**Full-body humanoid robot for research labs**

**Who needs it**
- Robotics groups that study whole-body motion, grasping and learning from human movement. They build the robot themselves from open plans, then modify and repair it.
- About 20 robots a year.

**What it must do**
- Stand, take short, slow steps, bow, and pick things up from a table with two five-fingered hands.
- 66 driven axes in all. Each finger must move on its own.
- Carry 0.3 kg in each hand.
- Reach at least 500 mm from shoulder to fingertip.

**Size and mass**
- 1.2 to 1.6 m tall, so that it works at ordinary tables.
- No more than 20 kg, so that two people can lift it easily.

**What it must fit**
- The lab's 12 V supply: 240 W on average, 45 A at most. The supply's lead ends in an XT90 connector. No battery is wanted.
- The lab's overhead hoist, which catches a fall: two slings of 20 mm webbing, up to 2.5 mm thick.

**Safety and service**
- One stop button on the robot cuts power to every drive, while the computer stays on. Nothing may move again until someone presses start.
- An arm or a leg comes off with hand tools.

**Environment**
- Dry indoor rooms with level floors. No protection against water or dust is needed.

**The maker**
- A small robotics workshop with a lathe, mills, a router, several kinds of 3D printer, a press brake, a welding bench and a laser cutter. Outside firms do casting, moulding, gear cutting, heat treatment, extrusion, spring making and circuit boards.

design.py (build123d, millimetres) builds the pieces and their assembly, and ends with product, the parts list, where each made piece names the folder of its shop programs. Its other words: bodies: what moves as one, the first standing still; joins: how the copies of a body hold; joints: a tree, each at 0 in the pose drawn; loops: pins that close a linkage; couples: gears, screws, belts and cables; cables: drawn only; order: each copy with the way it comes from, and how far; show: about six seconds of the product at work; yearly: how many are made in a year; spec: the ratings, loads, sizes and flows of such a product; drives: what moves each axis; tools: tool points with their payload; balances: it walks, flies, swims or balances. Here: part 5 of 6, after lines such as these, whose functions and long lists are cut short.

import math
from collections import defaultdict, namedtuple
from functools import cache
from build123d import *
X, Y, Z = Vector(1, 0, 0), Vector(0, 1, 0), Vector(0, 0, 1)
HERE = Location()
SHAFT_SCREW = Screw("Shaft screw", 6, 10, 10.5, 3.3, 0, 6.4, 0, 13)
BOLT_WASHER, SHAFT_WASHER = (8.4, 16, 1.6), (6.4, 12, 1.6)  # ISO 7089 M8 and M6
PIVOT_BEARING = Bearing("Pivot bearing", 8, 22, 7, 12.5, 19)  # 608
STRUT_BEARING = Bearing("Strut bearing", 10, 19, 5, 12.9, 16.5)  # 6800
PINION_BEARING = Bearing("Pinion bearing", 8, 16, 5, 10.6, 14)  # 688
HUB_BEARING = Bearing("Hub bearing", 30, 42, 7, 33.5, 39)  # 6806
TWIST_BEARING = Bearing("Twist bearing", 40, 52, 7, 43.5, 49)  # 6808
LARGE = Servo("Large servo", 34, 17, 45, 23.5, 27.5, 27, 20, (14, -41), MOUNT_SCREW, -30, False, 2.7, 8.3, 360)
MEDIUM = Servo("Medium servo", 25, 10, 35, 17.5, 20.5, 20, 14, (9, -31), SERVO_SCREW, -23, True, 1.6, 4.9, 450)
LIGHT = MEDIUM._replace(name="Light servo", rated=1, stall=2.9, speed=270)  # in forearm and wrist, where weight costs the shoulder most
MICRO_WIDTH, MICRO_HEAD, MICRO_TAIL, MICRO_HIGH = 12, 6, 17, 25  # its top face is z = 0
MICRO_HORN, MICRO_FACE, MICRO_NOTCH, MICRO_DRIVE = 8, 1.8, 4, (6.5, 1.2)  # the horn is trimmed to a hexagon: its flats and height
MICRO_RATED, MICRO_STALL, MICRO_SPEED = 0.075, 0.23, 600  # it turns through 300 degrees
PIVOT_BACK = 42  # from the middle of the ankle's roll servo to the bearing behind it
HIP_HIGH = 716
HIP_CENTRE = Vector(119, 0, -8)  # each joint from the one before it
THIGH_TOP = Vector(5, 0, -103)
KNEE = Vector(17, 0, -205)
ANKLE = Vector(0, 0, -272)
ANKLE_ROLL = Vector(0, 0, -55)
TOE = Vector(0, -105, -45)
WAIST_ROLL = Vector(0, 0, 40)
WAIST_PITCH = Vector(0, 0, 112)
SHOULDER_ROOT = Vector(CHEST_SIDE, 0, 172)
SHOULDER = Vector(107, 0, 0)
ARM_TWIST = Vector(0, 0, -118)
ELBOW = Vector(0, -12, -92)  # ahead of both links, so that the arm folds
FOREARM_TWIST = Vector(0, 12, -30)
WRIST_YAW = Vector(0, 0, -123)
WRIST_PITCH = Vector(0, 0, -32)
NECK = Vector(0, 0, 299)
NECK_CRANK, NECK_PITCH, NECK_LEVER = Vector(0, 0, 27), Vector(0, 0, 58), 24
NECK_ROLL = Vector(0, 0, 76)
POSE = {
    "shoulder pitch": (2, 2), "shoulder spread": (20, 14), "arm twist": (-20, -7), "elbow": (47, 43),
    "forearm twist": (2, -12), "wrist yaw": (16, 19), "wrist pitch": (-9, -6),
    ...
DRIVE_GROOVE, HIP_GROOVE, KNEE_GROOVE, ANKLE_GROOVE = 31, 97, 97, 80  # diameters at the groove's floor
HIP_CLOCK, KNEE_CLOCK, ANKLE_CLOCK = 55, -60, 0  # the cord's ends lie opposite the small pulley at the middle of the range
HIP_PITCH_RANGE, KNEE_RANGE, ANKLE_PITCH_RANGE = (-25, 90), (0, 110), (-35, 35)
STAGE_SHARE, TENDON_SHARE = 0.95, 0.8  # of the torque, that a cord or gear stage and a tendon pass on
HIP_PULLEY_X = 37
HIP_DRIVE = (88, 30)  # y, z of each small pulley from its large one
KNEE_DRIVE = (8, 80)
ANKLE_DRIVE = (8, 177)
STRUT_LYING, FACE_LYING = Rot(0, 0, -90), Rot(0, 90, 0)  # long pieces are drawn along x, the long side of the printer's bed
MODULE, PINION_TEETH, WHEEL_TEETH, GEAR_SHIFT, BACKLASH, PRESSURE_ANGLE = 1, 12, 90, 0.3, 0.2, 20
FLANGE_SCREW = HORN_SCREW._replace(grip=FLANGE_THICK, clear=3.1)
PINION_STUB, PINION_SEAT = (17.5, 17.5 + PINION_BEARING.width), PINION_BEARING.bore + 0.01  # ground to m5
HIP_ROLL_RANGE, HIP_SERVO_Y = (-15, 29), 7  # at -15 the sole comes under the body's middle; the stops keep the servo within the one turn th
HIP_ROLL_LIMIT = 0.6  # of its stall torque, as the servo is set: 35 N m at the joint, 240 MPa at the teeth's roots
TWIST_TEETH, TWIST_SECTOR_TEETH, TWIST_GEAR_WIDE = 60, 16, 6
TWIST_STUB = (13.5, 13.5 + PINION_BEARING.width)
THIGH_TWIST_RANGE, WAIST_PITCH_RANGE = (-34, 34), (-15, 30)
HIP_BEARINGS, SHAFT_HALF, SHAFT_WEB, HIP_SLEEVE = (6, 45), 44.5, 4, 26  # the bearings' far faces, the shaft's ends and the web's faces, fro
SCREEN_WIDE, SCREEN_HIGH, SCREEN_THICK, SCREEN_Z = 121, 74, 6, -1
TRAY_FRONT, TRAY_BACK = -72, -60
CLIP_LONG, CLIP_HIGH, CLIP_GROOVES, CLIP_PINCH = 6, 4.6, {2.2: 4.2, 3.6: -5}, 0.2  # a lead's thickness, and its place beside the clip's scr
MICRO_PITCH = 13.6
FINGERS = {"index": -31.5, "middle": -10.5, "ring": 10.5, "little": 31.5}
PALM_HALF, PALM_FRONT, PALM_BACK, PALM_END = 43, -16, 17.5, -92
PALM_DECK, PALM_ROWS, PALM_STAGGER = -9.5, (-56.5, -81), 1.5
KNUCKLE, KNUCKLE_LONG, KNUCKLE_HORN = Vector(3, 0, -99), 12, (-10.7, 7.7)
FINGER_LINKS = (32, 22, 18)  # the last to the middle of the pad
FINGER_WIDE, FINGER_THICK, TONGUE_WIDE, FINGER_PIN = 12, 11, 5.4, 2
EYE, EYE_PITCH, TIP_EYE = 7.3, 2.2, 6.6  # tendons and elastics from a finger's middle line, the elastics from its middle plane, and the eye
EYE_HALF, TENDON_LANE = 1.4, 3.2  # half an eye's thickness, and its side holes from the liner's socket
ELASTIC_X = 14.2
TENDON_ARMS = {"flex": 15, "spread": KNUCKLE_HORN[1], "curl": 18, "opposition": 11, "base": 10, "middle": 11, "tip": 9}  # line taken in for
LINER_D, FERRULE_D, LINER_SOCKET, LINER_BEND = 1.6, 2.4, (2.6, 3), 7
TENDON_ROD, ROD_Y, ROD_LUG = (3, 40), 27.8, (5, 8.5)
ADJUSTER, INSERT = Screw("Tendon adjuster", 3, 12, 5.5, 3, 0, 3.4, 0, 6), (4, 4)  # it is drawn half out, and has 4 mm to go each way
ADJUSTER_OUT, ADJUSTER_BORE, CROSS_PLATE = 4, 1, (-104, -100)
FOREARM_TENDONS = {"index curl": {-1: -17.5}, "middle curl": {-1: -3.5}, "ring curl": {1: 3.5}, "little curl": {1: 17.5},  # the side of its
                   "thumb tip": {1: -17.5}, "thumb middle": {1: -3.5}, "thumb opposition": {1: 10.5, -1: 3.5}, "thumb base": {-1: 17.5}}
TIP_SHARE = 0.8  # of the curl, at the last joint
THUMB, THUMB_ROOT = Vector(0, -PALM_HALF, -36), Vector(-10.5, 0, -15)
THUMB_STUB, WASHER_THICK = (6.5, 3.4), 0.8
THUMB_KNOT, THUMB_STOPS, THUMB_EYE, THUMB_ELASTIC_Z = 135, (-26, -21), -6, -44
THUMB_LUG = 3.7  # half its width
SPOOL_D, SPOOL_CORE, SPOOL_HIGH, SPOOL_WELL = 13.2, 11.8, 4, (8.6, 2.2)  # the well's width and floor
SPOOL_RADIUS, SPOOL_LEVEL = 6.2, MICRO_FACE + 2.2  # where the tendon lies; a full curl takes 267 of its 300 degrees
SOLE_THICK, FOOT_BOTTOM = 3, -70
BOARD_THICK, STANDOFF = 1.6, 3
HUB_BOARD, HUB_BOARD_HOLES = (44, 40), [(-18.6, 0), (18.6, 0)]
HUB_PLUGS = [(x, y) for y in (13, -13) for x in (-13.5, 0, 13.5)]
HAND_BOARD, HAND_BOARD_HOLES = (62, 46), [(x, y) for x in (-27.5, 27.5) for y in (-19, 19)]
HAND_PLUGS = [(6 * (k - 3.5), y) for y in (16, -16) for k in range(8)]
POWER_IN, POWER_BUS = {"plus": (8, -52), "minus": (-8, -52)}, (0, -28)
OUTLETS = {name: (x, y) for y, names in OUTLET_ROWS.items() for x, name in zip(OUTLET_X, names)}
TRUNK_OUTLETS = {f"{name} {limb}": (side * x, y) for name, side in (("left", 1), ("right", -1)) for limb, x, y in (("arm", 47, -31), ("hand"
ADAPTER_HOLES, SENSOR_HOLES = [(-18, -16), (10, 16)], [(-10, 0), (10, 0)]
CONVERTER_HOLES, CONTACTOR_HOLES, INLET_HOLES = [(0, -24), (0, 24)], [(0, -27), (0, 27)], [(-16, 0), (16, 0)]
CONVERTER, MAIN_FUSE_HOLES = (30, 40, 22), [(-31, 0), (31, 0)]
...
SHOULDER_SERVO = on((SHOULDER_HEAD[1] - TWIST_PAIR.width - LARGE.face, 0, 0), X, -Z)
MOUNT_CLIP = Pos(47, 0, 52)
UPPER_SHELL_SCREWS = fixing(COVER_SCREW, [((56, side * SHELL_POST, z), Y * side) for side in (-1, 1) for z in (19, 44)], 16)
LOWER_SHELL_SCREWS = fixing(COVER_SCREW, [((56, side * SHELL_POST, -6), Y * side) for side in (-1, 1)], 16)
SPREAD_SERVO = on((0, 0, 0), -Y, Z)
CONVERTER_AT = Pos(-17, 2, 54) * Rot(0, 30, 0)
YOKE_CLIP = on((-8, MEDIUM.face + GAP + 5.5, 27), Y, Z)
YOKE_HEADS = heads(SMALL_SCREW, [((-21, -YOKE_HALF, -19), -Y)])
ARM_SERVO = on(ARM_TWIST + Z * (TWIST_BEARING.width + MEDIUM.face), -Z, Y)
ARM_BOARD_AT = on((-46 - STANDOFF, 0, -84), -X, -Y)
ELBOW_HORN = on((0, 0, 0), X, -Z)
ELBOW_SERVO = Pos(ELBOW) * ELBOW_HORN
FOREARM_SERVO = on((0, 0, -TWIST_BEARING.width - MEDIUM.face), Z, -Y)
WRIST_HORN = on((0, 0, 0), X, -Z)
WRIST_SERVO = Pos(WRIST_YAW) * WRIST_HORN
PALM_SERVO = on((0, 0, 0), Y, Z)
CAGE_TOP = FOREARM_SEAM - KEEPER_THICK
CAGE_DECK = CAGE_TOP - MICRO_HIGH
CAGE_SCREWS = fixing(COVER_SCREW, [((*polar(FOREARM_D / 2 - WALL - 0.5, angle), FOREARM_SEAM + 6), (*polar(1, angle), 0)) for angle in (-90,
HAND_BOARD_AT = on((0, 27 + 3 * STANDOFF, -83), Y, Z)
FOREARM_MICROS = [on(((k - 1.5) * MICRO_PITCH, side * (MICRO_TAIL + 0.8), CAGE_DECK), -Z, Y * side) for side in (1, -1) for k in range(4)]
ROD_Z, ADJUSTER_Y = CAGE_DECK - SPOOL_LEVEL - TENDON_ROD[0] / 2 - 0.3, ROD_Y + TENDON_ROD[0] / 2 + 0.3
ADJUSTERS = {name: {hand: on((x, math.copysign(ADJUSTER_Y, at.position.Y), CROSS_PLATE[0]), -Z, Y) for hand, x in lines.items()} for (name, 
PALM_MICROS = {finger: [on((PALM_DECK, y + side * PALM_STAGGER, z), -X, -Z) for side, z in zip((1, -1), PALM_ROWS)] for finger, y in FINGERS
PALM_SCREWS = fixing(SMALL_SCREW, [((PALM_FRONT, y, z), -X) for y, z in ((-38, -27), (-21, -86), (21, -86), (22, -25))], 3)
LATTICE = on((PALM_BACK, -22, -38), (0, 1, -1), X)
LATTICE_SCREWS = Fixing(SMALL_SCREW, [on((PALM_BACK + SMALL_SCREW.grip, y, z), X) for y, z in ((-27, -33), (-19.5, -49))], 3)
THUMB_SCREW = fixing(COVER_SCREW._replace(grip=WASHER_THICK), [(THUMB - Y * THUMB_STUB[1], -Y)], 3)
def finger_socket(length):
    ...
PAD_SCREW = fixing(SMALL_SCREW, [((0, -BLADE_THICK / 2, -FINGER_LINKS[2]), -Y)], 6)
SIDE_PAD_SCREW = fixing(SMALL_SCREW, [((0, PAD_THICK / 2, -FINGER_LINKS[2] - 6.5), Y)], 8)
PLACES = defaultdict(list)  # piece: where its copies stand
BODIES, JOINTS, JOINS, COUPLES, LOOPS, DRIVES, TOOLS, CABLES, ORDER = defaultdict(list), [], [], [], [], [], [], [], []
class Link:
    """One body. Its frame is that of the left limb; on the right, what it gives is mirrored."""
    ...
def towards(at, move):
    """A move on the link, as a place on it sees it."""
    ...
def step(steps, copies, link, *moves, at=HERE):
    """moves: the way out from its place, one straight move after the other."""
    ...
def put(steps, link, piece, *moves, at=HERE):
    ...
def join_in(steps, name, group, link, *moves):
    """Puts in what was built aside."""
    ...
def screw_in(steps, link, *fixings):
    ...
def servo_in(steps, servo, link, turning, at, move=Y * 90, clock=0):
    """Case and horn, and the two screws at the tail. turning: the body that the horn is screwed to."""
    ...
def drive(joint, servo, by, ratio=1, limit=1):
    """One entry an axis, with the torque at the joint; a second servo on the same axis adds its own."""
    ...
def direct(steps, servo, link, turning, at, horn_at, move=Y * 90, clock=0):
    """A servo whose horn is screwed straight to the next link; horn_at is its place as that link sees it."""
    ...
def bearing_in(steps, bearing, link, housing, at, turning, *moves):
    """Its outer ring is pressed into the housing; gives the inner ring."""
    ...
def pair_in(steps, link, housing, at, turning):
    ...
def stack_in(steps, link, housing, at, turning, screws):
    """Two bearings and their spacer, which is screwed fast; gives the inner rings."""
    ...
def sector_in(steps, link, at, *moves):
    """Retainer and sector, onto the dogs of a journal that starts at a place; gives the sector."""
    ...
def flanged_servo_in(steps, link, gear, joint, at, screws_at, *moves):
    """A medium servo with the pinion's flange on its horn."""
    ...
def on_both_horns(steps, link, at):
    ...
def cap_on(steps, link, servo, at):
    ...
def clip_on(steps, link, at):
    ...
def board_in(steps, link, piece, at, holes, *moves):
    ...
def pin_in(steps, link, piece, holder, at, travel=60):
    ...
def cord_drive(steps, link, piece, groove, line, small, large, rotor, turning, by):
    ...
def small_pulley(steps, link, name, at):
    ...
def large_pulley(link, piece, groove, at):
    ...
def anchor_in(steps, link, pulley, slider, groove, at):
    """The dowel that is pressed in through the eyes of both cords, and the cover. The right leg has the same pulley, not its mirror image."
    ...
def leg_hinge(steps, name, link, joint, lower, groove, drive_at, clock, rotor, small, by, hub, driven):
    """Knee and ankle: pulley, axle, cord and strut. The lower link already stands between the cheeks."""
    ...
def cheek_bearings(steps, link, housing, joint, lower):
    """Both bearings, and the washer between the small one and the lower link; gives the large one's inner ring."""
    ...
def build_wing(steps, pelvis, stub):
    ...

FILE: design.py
def build_leg(steps, pelvis, hip, hub, rotor, small, by):
    roll = hip.hinge("hip roll", HIP_CENTRE, -Y, HIP_ROLL_RANGE)
    thigh = roll.hinge("thigh twist", THIGH_TOP, Z, THIGH_TWIST_RANGE)
    shin = thigh.hinge("knee", KNEE, X, KNEE_RANGE)
    ankle = shin.hinge("ankle pitch", ANKLE, -X, ANKLE_PITCH_RANGE)
    foot = ankle.hinge("ankle roll", ANKLE_ROLL, -Y, (-20, 20))
    toe = foot.hinge("toe", TOE, -X, (0, 35))
    named = pelvis.named

    group, pulley, slider = large_pulley(hip, "Hip pulley", HIP_GROOVE, HIP_PULLEY)
    for at in SLEEVE_BEARINGS:
        bearing_in(group, STRUT_BEARING, hip, pulley, HIP_PULLEY * at, pelvis)
    join_in(steps, named("hip pulley"), group, hip, X * 60)
    JOINS.append([hub, pulley, "press"])
    cord_drive(steps, pelvis, "Hip cord", HIP_GROOVE, drive_line(HIP_DRIVE, HIP_PULLEY_X), small, pulley, rotor, hip, by)
    anchor_in(steps, hip, pulley, slider, HIP_GROOVE, HIP_PULLEY)
    put(steps, pelvis, "Shaft washer", Z * 40, at=on(X * HIP_BEARINGS[1], X))
    put(steps, pelvis, SHAFT_SCREW.name, Z * 40, at=on(X * (HIP_BEARINGS[1] + SHAFT_WASHER[2]), X))
    for at in HIP_DOWELS:
        pin_in(steps, hip, "Dowel", pulley, HIP_PULLEY * at)
    group, ratio, horn = [], WHEEL_TEETH / PINION_TEETH, on_horn(LARGE, HERE)
    put(group, hip, named("hip bracket"))
    gear = hip.rotor("hip pinion", HIP_ROLL_SERVO)
    drive(roll.joint, LARGE, servo_in(group, LARGE, hip, gear, HIP_ROLL_SERVO), ratio, HIP_ROLL_LIMIT)
    put(group, gear, "Pinion flange", Z * 40, at=horn)
    screw_in(group, gear, horn_screws(LARGE, HERE, 20, FLANGE_SCREW))
    clip_on(group, hip, HIP_CLIP)
    join_in(steps, named("hip bracket"), group, hip, X * 100)
    screw_in(steps, hip, HIP_PULLEY_SCREWS)

    leg = []
    housing = put(leg, roll, named("hip housing"))
    bearing_in(leg, PIVOT_BEARING, roll, housing, HIP_PIVOTS[0], hip, Z * 90)
    group = []
    drum = put(group, thigh, named("thigh drum"))
    JOINS.extend([ring, housing, "press"] for ring in stack_in(group, thigh, drum, THIGH_SPACER, roll, THIGH_SPACER_SCREWS))
    screw_in(group, thigh, DRUM_HEADS)
    join_in(leg, named("thigh drum"), group, thigh, Z * -50)
    twist, twister, group = Pos(THIGH_TOP) * THIGH_STACK, thigh.rotor("twist pinion", THIGH_SERVO), []
    sector = sector_in(leg, roll, twist, Y * 80)
    screw_in(leg, roll, retainer_screws(twist, 170))
    flanged_servo_in(leg, thigh, twister, thigh.joint, THIGH_SERVO, rear(THIGH_SERVO), Y * 70)
    twist_pinion = put(group, twister, "Twist pinion", at=on_horn(MEDIUM, HERE))
    JOINS.append([bearing_in(group, PINION_BEARING, thigh, drum, THIGH_PINION * Pos(0, 0, TWIST_STUB[0]), twister), twist_pinion, "press"])
    join_in(leg, named("twist pinion"), group, thigh, Z * (TWIST_STUB[1] + 0.3), Y * 40)
    COUPLES.append({"follows": twister.joint, "drive": thigh.joint, "ratio": TWIST_TEETH / PINION_TEETH, "between": [twist_pinion, sector]})
    put(leg, thigh, "Gear guard", Y * 30, at=GEAR_GUARD)
    screw_in(leg, thigh, GEAR_GUARD_SCREWS)
    put(leg, roll, "Cable clamp", Z * 30, at=CLAMP)
    screw_in(leg, roll, CLAMP_SCREWS, HIP_HEADS)

    group = []
    fork = put(group, thigh, named("thigh"))
    knee_ring = cheek_bearings(group, thigh, fork, KNEE, shin)
    knee_drive = small_pulley(group, thigh, "knee pulley", KNEE_SERVO)
    join_in(leg, named("thigh"), group, thigh, Z * -50)
    screw_in(leg, thigh, THIGH_SCREWS, THIGH_HEADS)
    group = []
    calf = put(group, shin, named("calf"))
    ankle_drive = small_pulley(group, shin, "ankle pulley", ANKLE_PITCH_SERVO)
    join_in(leg, named("calf"), group, shin, Z * -100)
    leg_hinge(leg, "Knee", thigh, KNEE, shin, KNEE_GROOVE, KNEE_DRIVE, KNEE_CLOCK, *knee_drive, knee_ring, calf)
    put(leg, thigh, "Knee guard", Y * -40, at=GUARD)
    screw_in(leg, thigh, GUARD_SCREWS)

    group = []
    fork = put(group, shin, named("shin"))
    ankle_ring = cheek_bearings(group, shin, fork, ANKLE, ankle)
    join_in(leg, named("shin"), group, shin, Z * -50)
    screw_in(leg, shin, SHIN_SCREWS, CALF_HEADS)
    group = []
    knuckle = put(group, ankle, named("ankle block"))
    put(group, ankle, "Pivot nut", Z * 90, at=pivot_nut(ANKLE_ROLL_SERVO))
    direct(group, LARGE, ankle, foot, ANKLE_ROLL_SERVO, FOOT_HORN)
    ring = bearing_in(group, HUB_BEARING, ankle, knuckle, on_horn(LARGE, ANKLE_ROLL_SERVO), foot)
    JOINS.append([ring, put(group, foot, "Ankle hub", Z * 30, at=on_horn(LARGE, FOOT_HORN)), "press"])
    screw_in(group, foot, horn_screws(LARGE, FOOT_HORN))
    JOINS.append([put(group, ankle, "Ankle panel", Z * 20, at=ANKLE_PANEL), knuckle, "glue"])
    join_in(leg, named("ankle"), group, ankle, Z * -100)
    leg_hinge(leg, "Ankle", shin, ANKLE, ankle, ANKLE_GROOVE, ANKLE_DRIVE, ANKLE_CLOCK, *ankle_drive, ankle_ring, knuckle)
    put(leg, shin, "Ankle cap", Z * 40, at=ANKLE_CAP)
    screw_in(leg, shin, ANKLE_CAP_SCREWS)

    group = []
    shell = put(group, foot, named("foot"))
    bearing_in(group, PIVOT_BEARING, foot, shell, behind(FOOT_HORN), ankle, Z * 20, Y * -70)
    direct(group, MEDIUM, foot, toe, TOE_SERVO, TOE_HORN)
    cap = put(group, toe, "Toe", Y * -60)
    on_both_horns(group, toe, TOE_HORN)
    JOINS.append([put(group, foot, "Sole", Z * -20, at=Pos(0, 0, FOOT_BOTTOM - SOLE_THICK)), shell, "glue"])
    JOINS.append([put(group, toe, "Toe sole", Z * -20, at=Pos(0, 0, FOOT_BOTTOM - SOLE_THICK - TOE.Z)), cap, "glue"])
    join_in(leg, named("foot"), group, foot, Z * -80)
    screw_in(leg, foot, FOOT_SCREWS)
    put(leg, foot, "Pivot cap", Z * 30, at=on_horn(LARGE, FOOT_CAP))
    screw_in(leg, foot, FOOT_CAP_SCREW)
    put(leg, ankle, "Bolt washer", X * 70, at=ANKLE_ROLL_SERVO * Pos(0, 0, -PIVOT_BACK))
    put(leg, ankle, "Pivot bolt", Z * 80, at=behind(ANKLE_ROLL_SERVO) * Rot(180, 0, 0))

    join_in(steps, named("leg"), leg, roll, X * 110)
    group = []
    cover = put(group, roll, "Hip cover", at=SECTOR)
    bearing_in(group, PIVOT_BEARING, roll, cover, HIP_PIVOTS[1], hip)
    hip_sector = put(group, roll, "Hip sector", Z * -20, at=SECTOR)
    screw_in(group, roll, moved(SECTOR_SCREWS, SECTOR))
    join_in(steps, named("hip cover"), group, roll, Y * 7, X * 110)
    screw_in(steps, roll, moved(HIP_COVER_SCREWS, SECTOR))
    front, back = (Pos(HIP_CENTRE) * pivot * Rot(180, 0, 0) for pivot in HIP_PIVOTS)
    put(steps, hip, "Hip axle", Z * 120, at=front)
    put(steps, hip, "Pivot nut", Z * 40, at=back)
    put(steps, roll, "Pivot strap", Z * 30, at=STRAP)
    screw_in(steps, roll, STRAP_SCREWS)
    group = []
    bridge = put(group, hip, "Pinion bridge", at=PINION)
    stub = bearing_in(group, PINION_BEARING, hip, bridge, PINION * on((0, 0, PINION_STUB[1]), -Z), gear)
    pinion = put(group, gear, "Hip pinion", Z * -20, at=horn)  # the anvil bears on the inner ring, through the bridge
    JOINS.append([stub, pinion, "press"])
    COUPLES.append({"follows": gear.joint, "drive": roll.joint, "ratio": ratio, "between": [pinion, hip_sector]})
    join_in(steps, named("hip pinion"), group, hip, Y * 12, Z * -4, Y * 8, Z * -80)
    screw_in(steps, hip, moved(BRIDGE_SCREWS, PINION))
    return pelvis, hip, roll, thigh, shin, ankle, foot


def micro_in(steps, link, name, at, move):
    """A micro servo; gives its rotor, and case and horn."""
    rotor = link.rotor(f"{name} spool", at)
    by = [link.add("Micro servo case", at), rotor.add("Micro servo horn")]
    step(steps, by, link, move, at=at)
    return rotor, by

def spool_on(steps, rotor, by, *moves):
    put(steps, rotor, "Spool", *moves, at=Pos(0, 0, MICRO_FACE))
    put(steps, rotor, "Servo screw", Z * 70, at=Pos(0, 0, MICRO_FACE + SPOOL_WELL[1]))
    return rotor, by


def tendon_drive(turning, rotor, by):
    name = turning.joint.split(maxsplit=1)[1]
    ratio, hand = TENDON_ARMS[name.split()[1]] / SPOOL_RADIUS, max(FOREARM_TENDONS.get(name, [1]))
    COUPLES.append({"follows": rotor.joint, "drive": turning.joint, "ratio": -hand * ratio, "cable": True})
    DRIVES.append({"joint": turning.joint, "by": by, "rated": round(MICRO_RATED * ratio * TENDON_SHARE, 2), "peak": round(MICRO_STALL * ratio * TENDON_SHARE, 2), "speed": round(MICRO_SPEED / ratio)})


def build_digit(steps, links, pad_at=HERE):
    """Three links, each pinned to the one before, and the pad."""
    for link, piece in zip(links, ("Finger root", "Finger middle", "Finger tip")):
        pin_in(steps, link, "Finger pin", put(steps, link, piece, Z * -40), on((0, -FINGER_WIDE / 2, 0), Y))
    put(steps, links[2], "Finger pad", Z * -40, at=pad_at)
    screw_in(steps, links[2], moved(PAD_SCREW, pad_at))


def build_hand(wrist, palm, long_drives):
    steps, digits = [], {}
    shell = put(steps, palm, palm.named("palm"))
    direct(steps, LIGHT, palm, wrist, PALM_SERVO, Pos(WRIST_PITCH) * PALM_SERVO)
    for finger, y in FINGERS.items():
        pair = [spool_on(steps, *micro_in(steps, palm, f"{finger} {name}", at, Z * 50), Z * 30) for name, at in zip(("flex", "spread"), PALM_MICROS[finger])]
        knuckle = palm.hinge(f"{finger} spread", KNUCKLE + Y * y, X, (-15, 15))
        root = knuckle.hinge(f"{finger} flex", Z * -KNUCKLE_LONG, Y, (0, 90))
        middle = root.hinge(f"{finger} curl", Z * -FINGER_LINKS[0], Y, (0, 90))
        tip = middle.hinge(f"{finger} tip", Z * -FINGER_LINKS[1], Y, (0, 90 * TIP_SHARE), pose=POSE[f"{finger} curl"][palm.side < 0] * TIP_SHARE)
        group = []
        put(group, knuckle, "Knuckle")
        build_digit(group, (root, middle, tip))
        if finger == "middle":
            put(group, tip, "Side pad", Y * 30)
            screw_in(group, tip, SIDE_PAD_SCREW)
        join_in(steps, palm.named(f"{finger} finger"), group, knuckle, Z * -25, X * 110)
        pin_in(steps, palm, "Knuckle pin", shell, on(KNUCKLE + Vector(-9, y, 0), X))
        tendon_drive(root, *pair[0])
        tendon_drive(knuckle, *pair[1])
        tendon_drive(middle, *long_drives[f"{finger} curl"])
        COUPLES.append({"follows": tip.joint, "drive": middle.joint, "ratio": TIP_SHARE, "cable": True})
        digits[finger] = (knuckle, root, middle, tip, pair[0][0], pair[1][0])
    put(steps, palm, palm.named("palm cover"), X * -12, Z * 90)
    screw_in(steps, palm, PALM_SCREWS)
    put(steps, palm, "Hand lattice", Y * 30, at=LATTICE)
    screw_in(steps, palm, LATTICE_SCREWS)

    base = palm.within(on(THUMB, Y, X)).hinge("thumb opposition", (0, 0, 0), Z, (0, 90))
    root = base.hinge("thumb base", THUMB_ROOT, Y, (0, 90))
    middle = root.hinge("thumb middle", Z * -FINGER_LINKS[0], Y, (0, 90))
    tip = middle.hinge("thumb tip", Z * -FINGER_LINKS[1], Y, (0, 90))
    put(steps, base, "Thumb base", Z * -30)
    put(steps, palm, "Thumb washer", Z * 30, at=on(THUMB - Y * THUMB_STUB[1], -Y))
    screw_in(steps, palm, THUMB_SCREW)
    build_digit(steps, (root, middle, tip), Rot(0, 0, 180))
    for link, name in zip((base, root, middle, tip), ("opposition", "base", "middle", "tip")):
        tendon_drive(link, *long_drives[f"thumb {name}"])
    TOOLS.append({"on": shell, "at": palm.point((PALM_FRONT, 0, -70)), "payload_kg": 0.3})
    return steps, {**digits, "thumb": (base, root, middle, tip), "spools": {name: rotor for name, (rotor, _) in long_drives.items()}}


def build_cage(steps, forearm):
    """The eight servos of the long tendons, with their spools, rods and adjusters."""
    cage = put(steps, forearm, "Forearm cage")
    for at in (at for lines in ADJUSTERS.values() for at in lines.values()):
        pin_in(steps, forearm, "Insert", cage, at, 12)
        put(steps, forearm, ADJUSTER.name, Z * 20, at=at * Pos(0, 0, ADJUSTER_OUT))
    micros, drives = {name: (at, micro_in(steps, forearm, name, at, Z * -60)) for name, at in zip(FOREARM_TENDONS, FOREARM_MICROS)}, {}
    for name, (at, micro) in sorted(micros.items(), key=lambda item: abs(item[1][0].position.X)):  # the inner spools go round the rod's lugs
        aside = [towards(at, X * 2 * at.position.X)] if abs(at.position.X) < MICRO_PITCH else []
        drives[name] = spool_on(steps, *micro, Z * 4.6, *aside, Y * 50)
    for row in (-1, 1):
        pin_in(steps, forearm, "Tendon rod", cage, on((-TENDON_ROD[1] / 2, row * ROD_Y, ROD_Z), X))
    return drives


def build_arm(steps, chest):
    root = chest.within(Pos(SHOULDER_ROOT))
    yoke = root.hinge("shoulder pitch", SHOULDER, -X, (-60, 150))
    arm = yoke.hinge("shoulder spread", (0, 0, 0), -Y, (0, 110))
    drum = arm.hinge("arm twist", ARM_TWIST, Z, (-80, 80))
    fork = drum.hinge("elbow", ELBOW, -X, (0, 120))
    forearm = fork.hinge("forearm twist", FOREARM_TWIST, Z, (-90, 90))
    wrist = forearm.hinge("wrist yaw", WRIST_YAW, -X, (-25, 25))
    palm = wrist.hinge("wrist pitch", WRIST_PITCH, Y, (-55, 55))
    named, pitch = chest.named, Pos(-SHOULDER) * SHOULDER_SERVO

    group = []
    mount = put(group, root, "Shoulder mount")
    direct(group, LARGE, root, yoke, SHOULDER_SERVO, pitch, Z * -100)
    rings = pair_in(group, root, mount, on_horn(LARGE, SHOULDER_SERVO), yoke)
    join_in(steps, named("shoulder"), group, root, X * 30)
    screw_in(steps, root, MOUNT_SCREWS._replace(reach=80))
    clip_on(steps, root, MOUNT_CLIP)
    put(steps, root, "Upper shoulder shell", Z * 90)
    put(steps, root, "Lower shoulder shell", Z * -38, Y * -110)
    screw_in(steps, root, UPPER_SHELL_SCREWS, LOWER_SHELL_SCREWS)
    hub = put(steps, yoke, named("shoulder yoke"), X * 30)
    JOINS.extend([ring, hub, "press"] for ring in rings)
    screw_in(steps, yoke, horn_screws(LARGE, pitch, 70), YOKE_HEADS)
    board_in(steps, yoke, "Hand converter", CONVERTER_AT, CONVERTER_HOLES)
    clip_on(steps, yoke, YOKE_CLIP)

    group, twist = [], Pos(-ARM_TWIST) * ARM_SERVO
    upper = put(group, arm, named("upper arm"))
    direct(group, MEDIUM, arm, yoke, SPREAD_SERVO, SPREAD_SERVO, Z * -70)
    direct(group, MEDIUM, arm, drum, ARM_SERVO, twist)
    ring = bearing_in(group, TWIST_BEARING, arm, upper, on_horn(MEDIUM, ARM_SERVO), drum)
    board_in(group, arm, "Hub board", ARM_BOARD_AT, HUB_BOARD_HOLES)
    join_in(steps, named("upper arm"), group, arm, Z * -70)
    on_both_horns(steps, yoke, SPREAD_SERVO)
    cap_on(steps, yoke, MEDIUM, SPREAD_SERVO)
    JOINS.append([ring, put(steps, drum, named("elbow drum"), Z * -30), "press"])
    screw_in(steps, drum, horn_screws(MEDIUM, twist, 100))
    direct(steps, MEDIUM, drum, fork, ELBOW_SERVO, ELBOW_HORN)

    group, cage, twist = [], [], Pos(FOREARM_TWIST) * FOREARM_SERVO
    shell = put(group, forearm, "Forearm drum")
    direct(group, LIGHT, forearm, fork, FOREARM_SERVO, twist, Z * -70)
    ring = bearing_in(group, TWIST_BEARING, forearm, shell, on_horn(MEDIUM, FOREARM_SERVO), fork)
    JOINS.append([ring, put(group, fork, "Elbow fork", Z * 30), "press"])
    screw_in(group, fork, horn_screws(MEDIUM, twist, 50))
    long_drives = build_cage(cage, forearm)
    direct(cage, LIGHT, forearm, wrist, WRIST_SERVO, WRIST_HORN)
    board_in(cage, forearm, "Hand board", HAND_BOARD_AT, HAND_BOARD_HOLES)
    put(cage, forearm, "Servo keeper", Z * 30, at=Pos(0, 0, CAGE_TOP))
    join_in(group, named("forearm cage"), cage, forearm, Z * -40)
    screw_in(group, forearm, CAGE_SCREWS)
    join_in(steps, named("forearm"), group, fork, Z * -70)
    on_both_horns(steps, fork, ELBOW_HORN)
    put(steps, wrist, "Wrist yoke", Z * -50)
    on_both_horns(steps, wrist, WRIST_HORN)
    hand, digits = build_hand(wrist, palm, long_drives)
    join_in(steps, named("hand"), hand, palm, Z * -50)
    on_both_horns(steps, wrist, Pos(WRIST_PITCH) * PALM_SERVO)
    return root, yoke, arm, drum, fork, forearm, wrist, palm, digits


def build_head(steps, chest):
    turret = chest.hinge("neck yaw", NECK, Z, (-60, 60), False)
    crank = turret.hinge("neck pitch", NECK_CRANK, X, (-25, 25), False)
    rod = crank.hinge("neck rod", Y * -NECK_LEVER, X, (-27, 27), False)
    post = turret.hinge("neck nod", NECK_PITCH, X, (-27, 27), False)
    head = post.hinge("neck roll", NECK_ROLL, Y, (-20, 20), False)
    LOOPS.append({"between": [rod.name, post.name], "at": post.point(Y * -NECK_LEVER), "axis": post.axis(X)})

    group, yaw = [], Pos(-NECK) * NECK_SERVO
    collar = put(group, chest, "Collar")
    direct(group, MEDIUM, chest, turret, NECK_SERVO, yaw, Z * -80)
    ring = bearing_in(group, TWIST_BEARING, chest, collar, on_horn(MEDIUM, NECK_SERVO), turret)
    join_in(steps, "Collar", group, chest, Z * 40)
    screw_in(steps, chest, COLLAR_SCREWS, COLLAR_EAR_SCREWS, COLLAR_HEADS)
    base = put(steps, turret, "Neck turret", Z * 30)
    JOINS.append([ring, base, "press"])
    screw_in(steps, turret, horn_screws(MEDIUM, yaw, 80))
    direct(steps, MEDIUM, turret, crank, NOD_SERVO, CRANK_HORN)
    arm = put(steps, crank, "Neck crank", Y * -60)
    on_both_horns(steps, crank, CRANK_HORN)
    put(steps, rod, "Neck rod", Z * 60)
    pin_in(steps, crank, "Rod pin", arm, on((-9, -NECK_LEVER, 0), X))
    stem = put(steps, post, "Neck post", Z * 50)
    pin_in(steps, turret, "Neck pin", base, on(NECK_PITCH - X * EAR_OUT, X))
    pin_in(steps, post, "Rod pin", stem, on((-9, -NECK_LEVER, 0), X))
    direct(steps, MEDIUM, post, head, HEAD_SERVO, HEAD_HORN)
    put(steps, head, "Head carrier", Z * 110)
    on_both_horns(steps, head, HEAD_HORN)
    put(steps, head, "Screen tray", Y * -30)
    screw_in(steps, head, TRAY_SCREWS)
    put(steps, head, "Screen", Y * -30, at=Pos(0, TRAY_FRONT, SCREEN_Z))
    put(steps, head, "Face frame", Y * -40, at=FACE_LYING.inverse())
    screw_in(steps, head, FACE_SCREWS)
    return turret, post, head


def build_waist_pitch(steps, drum, chest, trough):
    gear = drum.rotor("waist pinion", PITCH_SERVO)
    stub = bearing_in(steps, PINION_BEARING, drum, trough, on_horn(MEDIUM, PITCH_SERVO) * on((0, 0, TWIST_STUB[1]), -Z, Y), gear, Z * 25, Y * 80)
    ring = bearing_in(steps, TWIST_BEARING, drum, trough, PITCH_BEARING, chest)
    JOINS.append([ring, put(steps, chest, "Waist hub", X * 40), "press"])
    sector = sector_in(steps, chest, PITCH_BEARING, towards(PITCH_BEARING, Vector(0, -30, 90)))
    screw_in(steps, chest, retainer_screws(PITCH_BEARING, 40))
    pinion = put(steps, gear, "Twist pinion", Z * -25, Y * 80, at=on_horn(MEDIUM, HERE))
    JOINS.append([stub, pinion, "press"])
    flanged_servo_in(steps, drum, gear, chest.joint, PITCH_SERVO, PITCH_SERVO, Z * -PITCH_RISE, Y * 90)
    COUPLES.append({"follows": gear.joint, "drive": chest.joint, "ratio": -TWIST_TEETH / PINION_TEETH, "between": [pinion, sector]})


def build_waist(steps, pelvis, core):
    cradle = pelvis.hinge("waist roll", WAIST_ROLL, Y, (-15, 15), False)
    drum = cradle.hinge("waist yaw", WAIST_PITCH, Z, (-30, 30), False)
    chest = drum.hinge("waist pitch", (0, 0, 0), X, WAIST_PITCH_RANGE, False)
    direct(steps, LARGE, pelvis, cradle, ROLL_SERVO, ROLL_HORN)
    front = bearing_in(steps, HUB_BEARING, pelvis, core, on_horn(LARGE, ROLL_SERVO), cradle)

    group, yaw = [], Pos(WAIST_PITCH) * YAW_SERVO
    trough = put(group, drum, "Waist drum")
    rings = stack_in(group, drum, trough, on_retainer(LARGE, YAW_SERVO), cradle, YAW_SPACER_SCREWS)
    for side in (1, -1):
        build_waist_pitch(group, drum.within(side=side), chest.within(side=side), trough)
    beam = put(group, cradle, "Waist cradle", Z * -50)
    JOINS.extend([ring, beam, "press"] for ring in rings)
    put(group, cradle, "Twist retainer", Z * -8, Y * 90, at=on_horn(LARGE, yaw))
    direct(group, LARGE, drum, cradle, YAW_SERVO, yaw)
    screw_in(group, cradle, retainer_screws(on_retainer(LARGE, yaw), 85))
    direct(group, LARGE, cradle, pelvis, REAR_ROLL_SERVO, REAR_ROLL_HORN)
    back = bearing_in(group, HUB_BEARING, cradle, beam, on_horn(LARGE, REAR_ROLL_SERVO), pelvis)
    screw_in(group, drum, WAIST_HEADS)
    join_in(steps, "Waist", group, cradle, Z * 90)
    JOINS.append([back, put(steps, pelvis, "Roll hub", Z * 70, at=REAR_ROLL_BEARING), "press"])
    screw_in(steps, pelvis, horn_screws(LARGE, REAR_ROLL_HORN, 60), ROLL_HUB_SCREWS._replace(reach=40))
    put(steps, pelvis, "Pelvis cover", Z * 30)
    screw_in(steps, pelvis, PELVIS_COVER_SCREWS)
    JOINS.append([front, put(steps, cradle, "Waist shield", Y * -50, at=FACE_LYING.inverse()), "press"])
    screw_in(steps, cradle, horn_screws(LARGE, ROLL_HORN, 20), SHIELD_SCREWS)
    put(steps, cradle, "Pivot cap", Z * 30, at=on_horn(LARGE, SHIELD_CAP))
    screw_in(steps, cradle, SHIELD_CAP_SCREW)

    group = []
    put(group, chest, "Chest frame")
    for board in CHEST_BOARDS[1:]:
        board_in(group, chest, *board)
    put(group, chest, "Contactor", Z * 70, at=CONTACTOR_AT)
    put(group, chest, "Main fuse", Z * 70, at=MAIN_FUSE_AT)
    screw_in(group, chest, CONTACTOR_SCREWS._replace(reach=50), MAIN_FUSE_SCREWS._replace(reach=50))
    join_in(steps, "Chest", group, chest, Z * 50)
    screw_in(steps, chest, HUB_SCREWS)
    return cradle, drum, chest


def build_robot():
    pelvis = Link("pelvis", Pos(0, 0, HIP_HIGH))
    core = put(ORDER, pelvis, "Pelvis")
    sides = [pelvis, pelvis.within(side=-1)]
    hips = [side.hinge("hip pitch", (0, 0, 0), -X, HIP_PITCH_RANGE) for side in sides]
    pin_in(ORDER, pelvis, "Hip shaft", core, on((0, 0, 0), X), 100)
    hubs, wings = [], []
    for side, hip in zip(sides, hips):
        hubs.append(bearing_in(ORDER, HUB_BEARING, side, core, HIP_HUB_BEARING, hip))
        stub = bearing_in(ORDER, STRUT_BEARING, side, core, HIP_STUB_BEARING, Link(side.named("hip pulley link").lower()))
        wings.append(build_wing(ORDER, side, stub))
    board_in(ORDER, pelvis, "Inertial sensor", SENSOR, SENSOR_HOLES, Z * 100)
    waist = build_waist(ORDER, pelvis, core)
    chest = waist[-1]
    neck = build_head(ORDER, chest)
    legs = [build_leg(ORDER, side, hip, hub, *wing) for side, hip, hub, wing in zip(sides, hips, hubs, wings)]
    arms = [build_arm(ORDER, chest.within(side=side)) for side in (1, -1)]
    board_in(ORDER, chest, *CHEST_BOARDS[0], Z * 8, Y * -8, Z * 80)
    put(ORDER, chest, "Chest front", Y * -50)
    screw_in(ORDER, chest, FRONT_SCREWS, HEM_SCREWS)
    group = []
    put(group, chest, "Chest back")
    put(group, chest, "Stop button", Z * 50, at=STOP_AT)
    put(group, chest, "Stop button nut", Z * -40, at=STOP_AT * Pos(0, 0, -7))
    for piece, at in (("Start button", START_AT), ("Fuse holder", FUSE_AT)):
        put(group, chest, piece, Z * 50, at=at)
        put(group, chest, f"{piece} nut", Z * -40, at=at * Pos(0, 0, -7))
    put(group, chest, "Power inlet", Z * 50, at=INLET_AT)
    screw_in(group, chest, INLET_SCREWS)
    join_in(ORDER, "Chest back", group, chest, Y * 50)
    screw_in(ORDER, chest, BACK_SCREWS)
    return pelvis, waist, neck, arms, legs


# ================================================================ cables and tendons
ORANGE, RED, DARK = "#e0762a plastic", "#c8321e plastic", "black plastic"
# Each lead's cores are drawn as one cable of their thickness, and its plugs are left out
FEED, RETURN = (5, RED), (5, DARK)  # thickness and colour; 6 mm2
ARM_TRUNK, HAND_TRUNK = (3.6, DARK), (3, ORANGE)  # flat, with supply and ground of 2.5 and of 1.5 mm2
FLAT, FLAT_DARK, FLAT_RED = ((2.2, colour) for colour in (ORANGE, DARK, RED))  # a servo's lead: flat, with supply and ground of 0.75 mm2
USB, WIRE = (2, DARK), (1.2, DARK)  # the micro servos' own leads are as thick as the wire
TENDON, LINER, ELASTIC = (0.6, "white plastic"), (LINER_D, "blackened steel"), (1.5, "white plastic")  # braided line, Bowden coil, shock cord. The ferrules are left out


def end(link, point, way, at=HERE):
    """Where a cable is fast, and the way it leaves."""
    return [(link, Vector(link.point(point, at)), Vector(link.way(way, at)))]


def along(link, point, way, at=HERE):
    """Where it runs through a hole."""
    return end(link, point, way, at)


def via(link, *points):
    return [(link, Vector(link.point(point)), None) for point in points]


def bend(link, start, way_in, way_out, radius, at=HERE):
    """A quarter circle from one direction into another."""
    return [stop for c, s in (polar(1, angle) for angle in (0, 45, 90)) for stop in along(link, Vector(start) + (way_in * s + way_out * (1 - c)) * radius, way_in * c + way_out * s, at)]


def clipped(link, kind, at, way=1):
    """Through a lead clip, along its x axis or against it."""
    return [stop for x in (-way, way) for stop in along(link, (x * CLIP_LONG / 2, CLIP_GROOVES[kind[0]], (kind[0] - CLIP_PINCH) / 2), X * way, at)]


def plug(link, servo, at, side):
    return end(link, (side * (servo.width / 2 - 3), servo.socket, 0), X * side, at)


def pin(link, at, spot):
    return end(link, (*spot, BOARD_THICK), Z, at)


def outlet(chest, name):
    return pin(chest.within(side=1), POWER_BOARD_AT, {**OUTLETS, **TRUNK_OUTLETS}[name.lower()])


def strand(k, *stretches):
    """The way of one lead in a loom: number 0 lies in its middle, and 1 to 6 round it."""
    links, points, ways = zip(*(stop for stretch in stretches for stop in stretch))
    out, run = Vector(links[0].side, 1, 0), []
    for link, point, way, before, after in zip(links, points, ways, (points[0], *points), (*points[1:], points[-1])):
        ahead = (after - before).normalized()
        out = (out - ahead * out.dot(ahead)).normalized()
        c, s = polar(FLAT[0] * (k > 0), 60 * k * links[0].side)
        run.append((link, point + out * c + ahead.cross(out) * s, way))
    return run


def lead(kind, *stretches):
    """A smooth run from one end to the other."""
    links, points, ways = zip(*(stop for stretch in stretches for stop in stretch))
    spans = [b - a for a, b in zip(points, points[1:])]
    ways = [ways[0], *(a * (b.length / a.length) + b * (a.length / b.length) if way is None else way for way, a, b in zip(ways[1:], spans, spans[1:])), -ways[-1]]
    through = [[link.name, [round(v, 2) for v in point], [round(v, 3) for v in way.normalized()]] for link, point, way in zip(links, points, ways)]
    CABLES.append({"d": kind[0], "finish": kind[1], "through": through})


def wire_supply(chest):
    plus, minus = (end(chest, (x, 0, -22), -Z, INLET_AT) for x in (5.5, -5.5))
    lead(FEED, plus, end(chest, (17.5, 0, 17), X + Z, MAIN_FUSE_AT))
    lead(FEED, end(chest, (-15, 2.5, 17), Y + Z, MAIN_FUSE_AT), end(chest, (-9, -14.5, 37), -Y, CONTACTOR_AT))
    lead(FEED, end(chest, (9, -14.5, 37), -Y, CONTACTOR_AT), via(chest, (38, 48, 112), (35, 30, 90), (38, 6, 81), (30, -19, 86), (15, -20, 101)), pin(chest, POWER_BOARD_AT, POWER_IN["plus"]))
    lead(RETURN, minus, via(chest, (-5, 33, 96), (-34, 11, 81), (-37, -16, 85), (-16, -22, 102)), pin(chest, POWER_BOARD_AT, POWER_IN["minus"]))
    coil_minus, coil, hold_out, hold_in = (end(chest, (x, 18.4, 37), Y, CONTACTOR_AT) for x in (-12, -4, 4, 12))
    stop_in, stop_out = (end(chest, (x, 0, -26), -Z, STOP_AT) for x in (3, -3))
    start_in, start_out = (end(chest, (x, 0, -18), -Z, START_AT) for x in (2.5, -2.5))
    fused = end(chest, (5, 0, -18), X, FUSE_AT)
    lead(WIRE, plus, via(chest, (-4, 46, 118)), end(chest, (0, 0, -24), -Z, FUSE_AT))
    lead(WIRE, fused, via(chest, (-13, 54, 141), (-7, 45, 158)), stop_in)
    lead(WIRE, stop_out, via(chest, (0, 45, 182)), start_in)
    lead(WIRE, stop_out, via(chest, (14, 46, 180), (30, 48, 186)), hold_in)
    lead(WIRE, start_out, via(chest, (25, 50, 201)), coil)
    lead(WIRE, hold_out, via(chest, (48, 53, 200)), coil)
    lead(WIRE, coil_minus, via(chest, (70, 52, 185), (76, 55, 159), (58, 58, 124), (23, 45, 112)), minus)
    lead(WIRE, fused, via(chest, (-12, 48, 148), (14, 34, 178)), end(chest, (8, -17, 10), -Y, LOGIC_CONVERTER_AT))
    lead(WIRE, minus, via(chest, (12, 42, 124), (22, 34, 160), (25, 26, 192)), end(chest, (4, -17, 10), -Y, LOGIC_CONVERTER_AT))


def wire_computer(pelvis, drum, chest, turret, head):
    ports = [end(chest, (44, y, z), X, COMPUTER_AT) for y in (0, 18) for z in (6, 13)]
    lead(USB, end(chest, (13, -8, 8), X, LOGIC_CONVERTER_AT), via(chest, (1, 52, 192), (23, 30, 157)), end(chest, (-30.5, -29, 3), -Y, COMPUTER_AT))
    lead(USB, ports[0], via(chest, (-78, 28, 179), (-64, 36, 168), (-37, 38, 159), (-16, 40, 148), (-5, 30, 139)), end(chest, (-26, 0, 3), -X, ADAPTER_AT))
    lead(USB, ports[1], via(chest, (-72, 23, 151), (-67, 24, 109), (-56, 42, 71)), via(drum, (-54, 66, 37), (-47, 67, 14), (-40, 66, -15), (-21, 69, -26)),
         via(pelvis, (-6, 77, 119), (3, 109, 109), (9, 122, 94), (10, 123, 69), (-3, 116, 37)), end(pelvis, (0, 7.5, 5.6), Z, SENSOR))
    lead(USB, ports[2], via(chest, (-75, 21, 232), (-64, 24, 240), (-38, 18, 245), (-31, 19, 271), (-31, 20, 297)),
         via(turret, (-38, 23, 26), (-40, 19, 49), (-38, -3, 74), (-34, -20, 91)), via(head, (-15, -32, -33), (6, -40, -22)),
         end(head, (34, TRAY_FRONT + SCREEN_THICK + 5, SCREEN_Z - 21), Y))
    lead(FLAT, end(chest, (19, 0, 8.6), Z, ADAPTER_AT), via(chest, (-60, 30, 120), (-40, 18, 92), (-26, -4, 88), (-18, -20, 104), (-6, -18, 128)), pin(chest, POWER_BOARD_AT, POWER_BUS))
    lead(WIRE, end(chest, (10, 19, BOARD_THICK), Z, COMPUTER_AT),
         via(chest, (-36, 19.5, 221.5), (-32.5, 11, 248.5), (-31, 5, 267.5)), along(chest, (-41, -8, NECK.Z - 12), Z), end(chest, (-41, -8, NECK.Z + 28), -Z))


def wire_spine(pelvis, cradle, drum, chest, turret, post):
    for side in (drum, drum.within(side=-1)):
        lead(FLAT, outlet(chest, side.named("waist pitch")), via(chest.within(side=side.side), (42, -36, 165), (38, -34, 90)), via(side, (48, -31, 48)), plug(side, MEDIUM, PITCH_SERVO, 1))
    lead(FLAT, outlet(chest, "waist yaw"), via(chest, (-10, -36, 165), (18, -40, 90)), via(drum, (30, -34, 36)), plug(drum, LARGE, YAW_SERVO, -1))
    loom = via(chest, (-14, -38, 133), (-38, -20, 86)), via(drum, (-48, -2, 52), (-51, 8, 20), (-48, 11, -15), (-46, 11, -42)), via(cradle, (-40, 13, 59))
    lead(FLAT_DARK, outlet(chest, "rear waist roll"), strand(0, *loom), plug(cradle, LARGE, REAR_ROLL_SERVO, -1))
    lead(FLAT_DARK, outlet(chest, "front waist roll"), strand(1, *loom), via(pelvis, (-26, -8, 85), (-23, -20, 65), (-27, -34, 36), (-29, -44, 21)), plug(pelvis, LARGE, ROLL_SERVO, -1))
    lead(FLAT, outlet(chest, "neck yaw"), via(chest, (26, -16, 220), (20, 3, 238), (25, 20, 256)), plug(chest, MEDIUM, NECK_SERVO, -1))
    loom = via(chest, (-10, -15, 229), (-20, 4, 240), (-33, 21, 264), (-35, 21, 297)), via(turret, (-35, 35, 18), (-26, 48, 42), (-10, 42, 63))
    lead(FLAT, outlet(chest, "neck pitch"), strand(0, *loom), via(turret, (-1, 28, 60)), plug(turret, MEDIUM, NOD_SERVO, 1))
    lead(FLAT_DARK, outlet(chest, "neck roll"), strand(1, *loom), via(turret, (10, 28, 82)), via(post, (24, 14, 40)), plug(post, MEDIUM, HEAD_SERVO, 1))

def wire_leg(chest, pelvis, hip, roll, thigh, shin, ankle, foot):
    def source(joint):
        return outlet(chest, pelvis.named(joint))

    if pelvis.side > 0:  # both hip pitch leads loop out at the left of the waist
        loop = via(chest, (36, -22, 150), (46, -16, 100), (54, 12, 84), (68, 42, 58), (98, 50, 18), (139, 50, -6), (144, 43, -25), (119, 45, -42)), via(pelvis, (108, 66, 103), (100, 95, 95), (90, 120, 80))
        down = via(roll, (41, 36, 30), (58, 21, -7), (59, 17, -41)), via(thigh, (56, 20, 34))
    else:
        loop = via(chest, (-16, -26, 145), (34, -22, 96), (50, 14, 82), (66, 46, 58), (106, 56, 30), (147, 52, -12), (146, 52, -29), (121, 51, -39)), via(pelvis, (-103, 60, 108), (-78, 101, 103), (-25, 118, 92), (40, 122, 84))
        down = via(roll, (43, 36, 27), (52, 44, 4), (37, 62, -48)), via(thigh, (40, 54, 18))
    lead(FLAT_DARK if pelvis.side > 0 else FLAT, source("hip pitch"), *loop, plug(pelvis, LARGE, HIP_SERVO, 1))
    waist = via(chest.within(side=pelvis.side), (50, -35, 128), (64, -17, 96), (65, 8, 84), (56, 42, 65), (51, 64, 30), (55, 64, -11)), via(pelvis, (60, 50, 117), (71, 29, 95), (79, 22, 80))
    waist = *waist, via(pelvis, (74, 21, 66))
    lead(FLAT, source("hip roll"), strand(5, *waist), via(pelvis, (68, 34, 56), (62, 30, 44)), via(hip, (61, 4, 47), (62, -6, 35), (63, 2, 23)), clipped(hip, FLAT, HIP_CLIP),
         via(hip, (87, 6.5, 17.5), (95.5, 7, 14.5)), plug(hip, LARGE, HIP_ROLL_SERVO, -1))
    clamp = [stop for x in (-13, 13) for stop in along(roll, (x, *CLAMP_SLOT[:2]), X, CLAMP)]
    slack = via(pelvis, (65, 9, 59), (62, -10, 60)), via(hip, (68, -26, 60), (84, -25, 55), (94, -10, 46))  # 120 from the wing to the clamp, which are 92 apart at most
    upper = *waist, *slack, clamp, *down, via(thigh, (57, 28, -19))
    lead(FLAT_DARK, source("thigh twist"), strand(4, *upper), via(thigh, (45, 21, -48)), along(thigh, (32, 13, THIGH_SERVO.position.Z), -X), plug(thigh, MEDIUM, THIGH_SERVO, 1))
    upper = *upper, via(thigh, (45, 27, -69), (16, 42, -102))
    lead(FLAT_DARK, source("knee"), strand(3, *upper), via(thigh, (-12, 43, -123), (-17, 22, -134), (-4, 0, -147), (20, -17, -152)), plug(thigh, LARGE, KNEE_SERVO, 1))
    coil = [(KNEE.X - 51, y, KNEE.Z + z) for y, z in (polar(33 - 1.3 * k, 20 + 60 * k) for k in range(11))]  # slack for the knee, under the guard
    knee = *upper, via(thigh, (-27, 65, -152), (-30, 56, -188)), via(thigh, *coil), via(thigh, (-33, 24, -232), (-29, 50, -255))
    lead(FLAT_RED, source("ankle pitch"), strand(0, *knee), via(shin, (-23, 27, -76), (-13, 7, -71), (5, -17, -68)), plug(shin, LARGE, ANKLE_PITCH_SERVO, -1))
    lower = *knee, via(shin, (-11, 40, -101), (16, 28, -160), (16, 34, -200), (0, 46, -235)), via(ankle, (-17, 52, -4), (-25, 42, -36))
    lead(FLAT_RED, source("ankle roll"), strand(1, *lower), via(ankle, (-27, 26, -45), (-27, 11, -39)), plug(ankle, LARGE, ANKLE_ROLL_SERVO, 1))
    lead(FLAT, source("toe"), strand(2, *lower), via(foot, (-33, 28, 5), (-50, 11, -4), (-68, -1, -27)), along(foot, (-53, 0, -43), X), along(foot, (-34, 0, -43), X),
         via(foot, (-18, -18, -44), (-16, -43, -35), (-6, -68, -18)), plug(foot, MEDIUM, TOE_SERVO, 1))


def wire_arm(chest, root, yoke, arm, drum, fork, forearm, wrist, palm):
    lead(FLAT, outlet(chest, root.named("shoulder pitch")), via(root, (-22, -20, 16), (6, -12, 12), (16, -26, 20), (32, -30, 28)), plug(root, LARGE, SHOULDER_SERVO, 1))
    # Feed and trunk have a loop of 200 between their two clips; wound round the shoulder at 150 degrees they take 170
    loop = [(72, 6, 66), (71, 15, 87), (64, 32, 101), (66, 55, 93), (73, 65, 70), (77, 56, 46)] if root.side > 0 else [(72, 11, 60), (72, 30, 63), (66, 56, 63), (66, 78, 48), (70, 81, 24), (74, 62, 16)]
    for kind, k in ((FLAT_DARK, 1), (ARM_TRUNK, 0)):
        inside = via(root, (-41, -26, -44), (-12, -11, 16), (3, 9, 26), (14, 25, 38), (27, 17, 54)) if k else via(root, (-37, -25, -28), (-10, -9, 7), (3, -13, 18), (13, -27, 35), (26, -19, 54))
        shoulder = inside, clipped(root, kind, MOUNT_CLIP), along(root, (60, 4.5 * k - 3, 54.5), X * 4 + (Y + Z) * (1 - k)), via(root, *((x, y + 2 * k, z + 2 * k) for x, y, z in loop)), via(yoke, (-25, 37, 22 + 9 * k)), clipped(yoke, kind, YOKE_CLIP, -1)
        if k:
            lead(kind, outlet(chest, root.named("hand")), *shoulder, via(yoke, (4, 32, 40), (-1, 36, 56)), end(yoke, (0, CONVERTER[1] / 2, 12), Y, CONVERTER_AT))
        else:
            lead(kind, outlet(chest, root.named("arm")), *shoulder, via(yoke, (10, 35, 12), (3, 42, -9)), via(arm, (-33, 30, -27), (-60, 7, -40), (-73, -1, -66)), pin(arm, ARM_BOARD_AT, (0, 0)))
    hub = [pin(arm, ARM_BOARD_AT, spot) for spot in HUB_PLUGS]
    lead(FLAT, hub[0], via(arm, (-58, 30, -70), (-25, 34, -64), (16, 31, -52), (32, 12, -34)), plug(arm, MEDIUM, SPREAD_SERVO, 1))
    lead(FLAT_DARK, hub[1], via(arm, (-66, -29, -87), (-37, -39, -90)), plug(arm, MEDIUM, ARM_SERVO, 1))
    loom = via(arm, (-66, 35, -101)), via(drum, (-30, 41, -11))
    lead(FLAT, hub[2], strand(3, *loom), via(drum, (-10, 38, -46)), plug(drum, MEDIUM, ELBOW_SERVO, -1))
    loom = *loom, via(drum, (-5, 41, -50), (4, 31, -90)), via(fork, (4, 50, -12))
    lead(FLAT, hub[3], strand(0, *loom), via(forearm, (26, 44, -17)), plug(forearm, MEDIUM, FOREARM_SERVO, -1))
    loom = *loom, via(forearm, (-22, 41, -29), (-35, 29, -62))
    lead(FLAT, hub[4], strand(1, *loom), via(forearm, (-22, 30, -88)), plug(forearm, MEDIUM, WRIST_SERVO, -1))
    lead(FLAT_DARK, hub[5], strand(2, *loom), via(forearm, (-43, 4, -89), (-49, -12, -112)), via(wrist, (-42, -7, -21)), plug(palm, MEDIUM, PALM_SERVO, 1))
    if root.side > 0:
        over = end(yoke, (CONVERTER[0] / 2, 0, 12), X, CONVERTER_AT), via(yoke, (20, 7, 49), (34, 26, 26))
    else:
        over = end(yoke, (5, 0, CONVERTER[2]), Z, CONVERTER_AT), via(yoke, (11, 3, 86), (27, 7, 80), (37, 16, 54), (36, 28, 19))
    lead(HAND_TRUNK, *over, via(arm, (17, 40, -30), (8, 42, -90)),
         via(drum, (4, 44, -30), (12, 35, -74), (14, 29, -93)), via(fork, (10, 50, -13)), via(forearm, (2, 61, -56)), pin(forearm, HAND_BOARD_AT, (0, 0)))


def wire_hand(forearm, wrist, palm):
    """Each micro servo's own lead goes to a socket of its own on the Hand board."""
    def servo(link, at, way):
        return end(link, (0, MICRO_HEAD - 1.5, MICRO_NOTCH / 2 - MICRO_HIGH), way, at)

    sockets, level = [pin(forearm, HAND_BOARD_AT, spot) for spot in HAND_PLUGS[::-1]], CAGE_TOP - MICRO_NOTCH / 2
    for at, socket in zip(FOREARM_MICROS[:4], sockets[10:14]):
        lead(WIRE, servo(forearm, at, Y), along(forearm, (at.position.X, 39, level), Y), via(forearm, (0.85 * at.position.X, 47, -59)), socket)
    for at, socket in zip(FOREARM_MICROS[4:], (sockets[9], sockets[8], sockets[15], sockets[14])):
        out = math.copysign(1, at.position.X)
        groove = along(forearm, (at.position.X + out * 7, -25.8, level), X * out) + along(forearm, (out * 31, -25.4, level), X * out)
        lead(WIRE, servo(forearm, at, Y + X * (out * 1.5)), groove, via(forearm, *((out * x, y, z) for x, y, z in ((38, -14, -54), (40, 10, -58), (36, 38, -62), (26, 48, -66)))), socket)
    loom = via(palm, (29, 31, -43), (21, 37, -12)), via(wrist, (12, 48, -16)), via(forearm, (4, 57, -125))
    for k, at in enumerate(at for pair in PALM_MICROS.values() for at in pair):
        y, z = at.position.Y, at.position.Z - MICRO_HEAD + 1.5
        fall = -1 if y < 0 and at.position.Z == PALM_ROWS[0] else 1
        out = bend(palm, (PALM_BACK - 1.5, y, z), X, (Y * (y < 20) + Z * fall).normalized(), 5)
        under_lattice = via(palm, (22, 8, -78), (24, 26, -68)) if y < 0 else []
        lead(WIRE, servo(palm, at, -Z), out, under_lattice, strand(k % 7, *loom), sockets[k])


def off_spool(rotor, hand=1):
    return end(rotor, (hand * SPOOL_RADIUS, 0, SPOOL_LEVEL), Y)


def in_socket(link, length):
    """From the mouth of a link's socket to its floor."""
    return [stop for up in (LINER_SOCKET[1], 0) for stop in along(link, Z * up, -Z, finger_socket(length))]


def through_eye(link, length, up=0):
    return along(link, (-EYE, 0, up - length / 2), -Z)


def lined(forearm, spools, name, run, onward, hand=None):
    """A tendon from a spool in the forearm. Its liner stands on its adjuster and in a socket at the end of the run, so the joints on the way don't pull the line."""
    hand = hand or max(ADJUSTERS[name])
    start, adjuster = off_spool(spools[name], hand), ADJUSTERS[name][hand]
    x, row = (forearm.frame.inverse() * spools[name].frame * Pos(hand * SPOOL_RADIUS, 0, 0)).position.X, math.copysign(1, adjuster.position.Y)
    over_rod = bend(forearm, ((2 * x + adjuster.position.X) / 3, row * ROD_Y, CAGE_DECK - SPOOL_LEVEL), Y * row, -Z, ADJUSTER_Y - ROD_Y)
    tip, floor, mouth = (along(forearm, (0, 0, ADJUSTER_OUT + z), Z, adjuster) for z in (-ADJUSTER.length, 1, ADJUSTER.high))
    *way, (link, point, out) = floor + mouth + [stop for stretch in run for stop in stretch]
    lead(LINER, way, [(link, point, -out)])
    lead(TENDON, start, over_rod, tip, way, [(link, point, out)], *onward)


def tied(link, depth, side, lane):
    return end(link, (side * EYE, lane * (EYE_PITCH if side > 0 else TENDON_LANE), -depth), Z)


def over_back(root, middle, tip, lane):
    """An elastic that straightens the three joints."""
    return [stop for link, length in zip((root, middle), FINGER_LINKS) for stop in via(link, *((EYE, lane * EYE_PITCH, -z) for z in (2, length / 2, length - 2)))] + via(tip, (EYE, lane * EYE_PITCH, -2)) + tied(tip, TIP_EYE, 1, lane)


def string_hand(forearm, wrist, palm, digits):
    level, low, near, far, spools = PALM_DECK - SPOOL_LEVEL, PALM_DECK - 0.9, *FINGER_LINKS[:2], digits["spools"]
    past_wrist = [  # each bows out, as slack for the wrist
        [via(wrist, (-27, 40, -4), (-29, 47, -19), (-19, 36, -32))],
        [via(wrist, (-11, 42, -4), (-19, 54, -17), (-15, 42, -32))],
        [via(wrist, (0, 42, -4), (-7, 57, -17), (-10, 45, -32))],
        [via(wrist, (15, 42, -4), (4, 58, -16), (-5, 47, -32))],
    ]
    for k, (finger, y) in enumerate(FINGERS.items()):
        knuckle, root, middle, tip, flex, spread = digits[finger]
        lead(TENDON, off_spool(flex), along(palm, (level + 0.5, y + 7.5, PALM_ROWS[1] - 3), -Z), via(palm, (level + 1, y + 4, PALM_END - 4)), tied(root, near / 2, -1, 1))
        for side in (-1, 1):
            lead(TENDON, off_spool(spread, side), via(palm, (level + 1.5, y + side * 6.5, PALM_END)), end(knuckle, (KNUCKLE_HORN[0], side * KNUCKLE_HORN[1], 0), Z))
        entry, cross, aside = 29.3 + 2.3 * k, -40 - 2.2 * k, 6.7 if finger == "little" else -6.7
        run, corner = [*past_wrist[k], along(palm, (low - 0.6, entry, -17), -Z)], (low, entry, cross + LINER_BEND)
        if aside < 0:
            run += [bend(palm, corner, -Z, -Y, LINER_BEND), bend(palm, (low, y + aside + LINER_BEND, cross), -Y, -Z, LINER_BEND)]
        else:
            run += [along(palm, corner, -Z), along(palm, (low, y + aside, PALM_ROWS[0] + 3), -Z)]
        run += [along(palm, (low, y + aside, PALM_ROWS[1] - 1), -Z), via(palm, (low - 0.6, y + aside / 2, PALM_END - 2)), in_socket(root, near)]
        # One line runs on through the middle eye to the tip and bends both joints; its share at the tip is taken as fixed
        lined(forearm, spools, f"{finger} curl", run, [through_eye(root, near, -EYE_HALF), through_eye(middle, far, 4), through_eye(middle, far, -EYE_HALF), tied(tip, TIP_EYE, -1, 0)])
        crest = polar(EYE + 0.3, POSE[f"{finger} flex"][0] / 2)  # half way over the bent joint
        for side in (-1, 1):
            lead(ELASTIC, end(palm, (ELASTIC_X, y + side * EYE_PITCH, PALM_END + 3), -Z), via(knuckle, (ELASTIC_X - KNUCKLE.X, side * EYE_PITCH, -2), (EYE + 1, side * EYE_PITCH, 2 - KNUCKLE_LONG)),
                 via(root, (crest[0], side * EYE_PITCH, crest[1])), over_back(root, middle, tip, side))
    base, root, middle, tip = digits["thumb"]
    radius, lug = TENDON_ARMS["opposition"], THUMB_ROOT.X - EYE
    to_stop = {1: [via(forearm, (12, -38, -126)), via(wrist, (14, -64, -12), (12, -60, -36))], -1: [via(forearm, (2, -38, -126)), via(wrist, (-4, -64, -11), (-9, -61, -35))]}
    for side, run in to_stop.items():  # one line swings the thumb in, and one back
        mouth, floor, tangent = (along(palm, (side * radius, -PALM_HALF - 2, z), -Z) for z in (THUMB_STOPS[1] + 1, THUMB_STOPS[1] - LINER_SOCKET[1], THUMB.Z))
        groove = along(base, (radius, 0, -2), Y * side, Rot(0, 0, THUMB_KNOT - side * 35)) + end(base, (radius, 0, -2), Y * -side, Rot(0, 0, THUMB_KNOT))
        lined(forearm, spools, "thumb opposition", [*run, mouth, floor], [tangent, groove], side)
    mouth, floor, out = (along(base, (lug, y, THUMB_EYE), Y) for y in (-THUMB_LUG - 1, LINER_SOCKET[1] - THUMB_LUG, THUMB_LUG))
    lined(forearm, spools, "thumb base", [via(forearm, (14, -37, -126)), via(wrist, (-4, -66, -8)), via(palm, (-23, -56, -12)), mouth, floor], [out, along(base, (lug, 6.5, THUMB_EYE - 3), -Z), tied(root, near / 2, -1, 1)])
    lined(forearm, spools, "thumb middle", [via(forearm, (-7, -37, -126)), via(wrist, (-20, -58, -16)), via(palm, (-27, -47, -27)), in_socket(root, near)], [through_eye(root, near, -EYE_HALF), tied(middle, far / 2, -1, 1)])
    lined(forearm, spools, "thumb tip", [via(forearm, (-26, -33, -126)), via(wrist, (-46, -36, -16)), via(palm, (-50, -34, -22), (-38, -50, -40)), via(root, (-12, -4, -15)), in_socket(middle, far)], [through_eye(middle, far, -EYE_HALF), tied(tip, TIP_EYE, -1, 0)])
    for side, run in ((1, [via(root, (6.5, 5, 3.5))]), (-1, [via(base, (1.5, 10, -11.5))])):
        lead(ELASTIC, end(palm, (ELASTIC_X, 3 - PALM_HALF, THUMB_ELASTIC_Z - side * EYE_PITCH), -Y), along(palm, (ELASTIC_X, -PALM_HALF, THUMB_ELASTIC_Z - side * EYE_PITCH), -Y), *run, over_back(root, middle, tip, side))


def wire_robot(pelvis, waist, neck, arms, legs):
    chest = waist[-1]
    wire_supply(chest)
    wire_computer(pelvis, waist[1], chest, neck[0], neck[2])
    wire_spine(pelvis, *waist, *neck[:2])
    for leg in legs:
        wire_leg(chest, *leg)
    for *links, digits in arms:
        wire_arm(chest, *links)
        wire_hand(*links[-3:])
        string_hand(*links[-3:], digits)


wire_robot(*build_robot())


def copies(piece, shape):
    return [place * shape for place in PLACES[piece]]
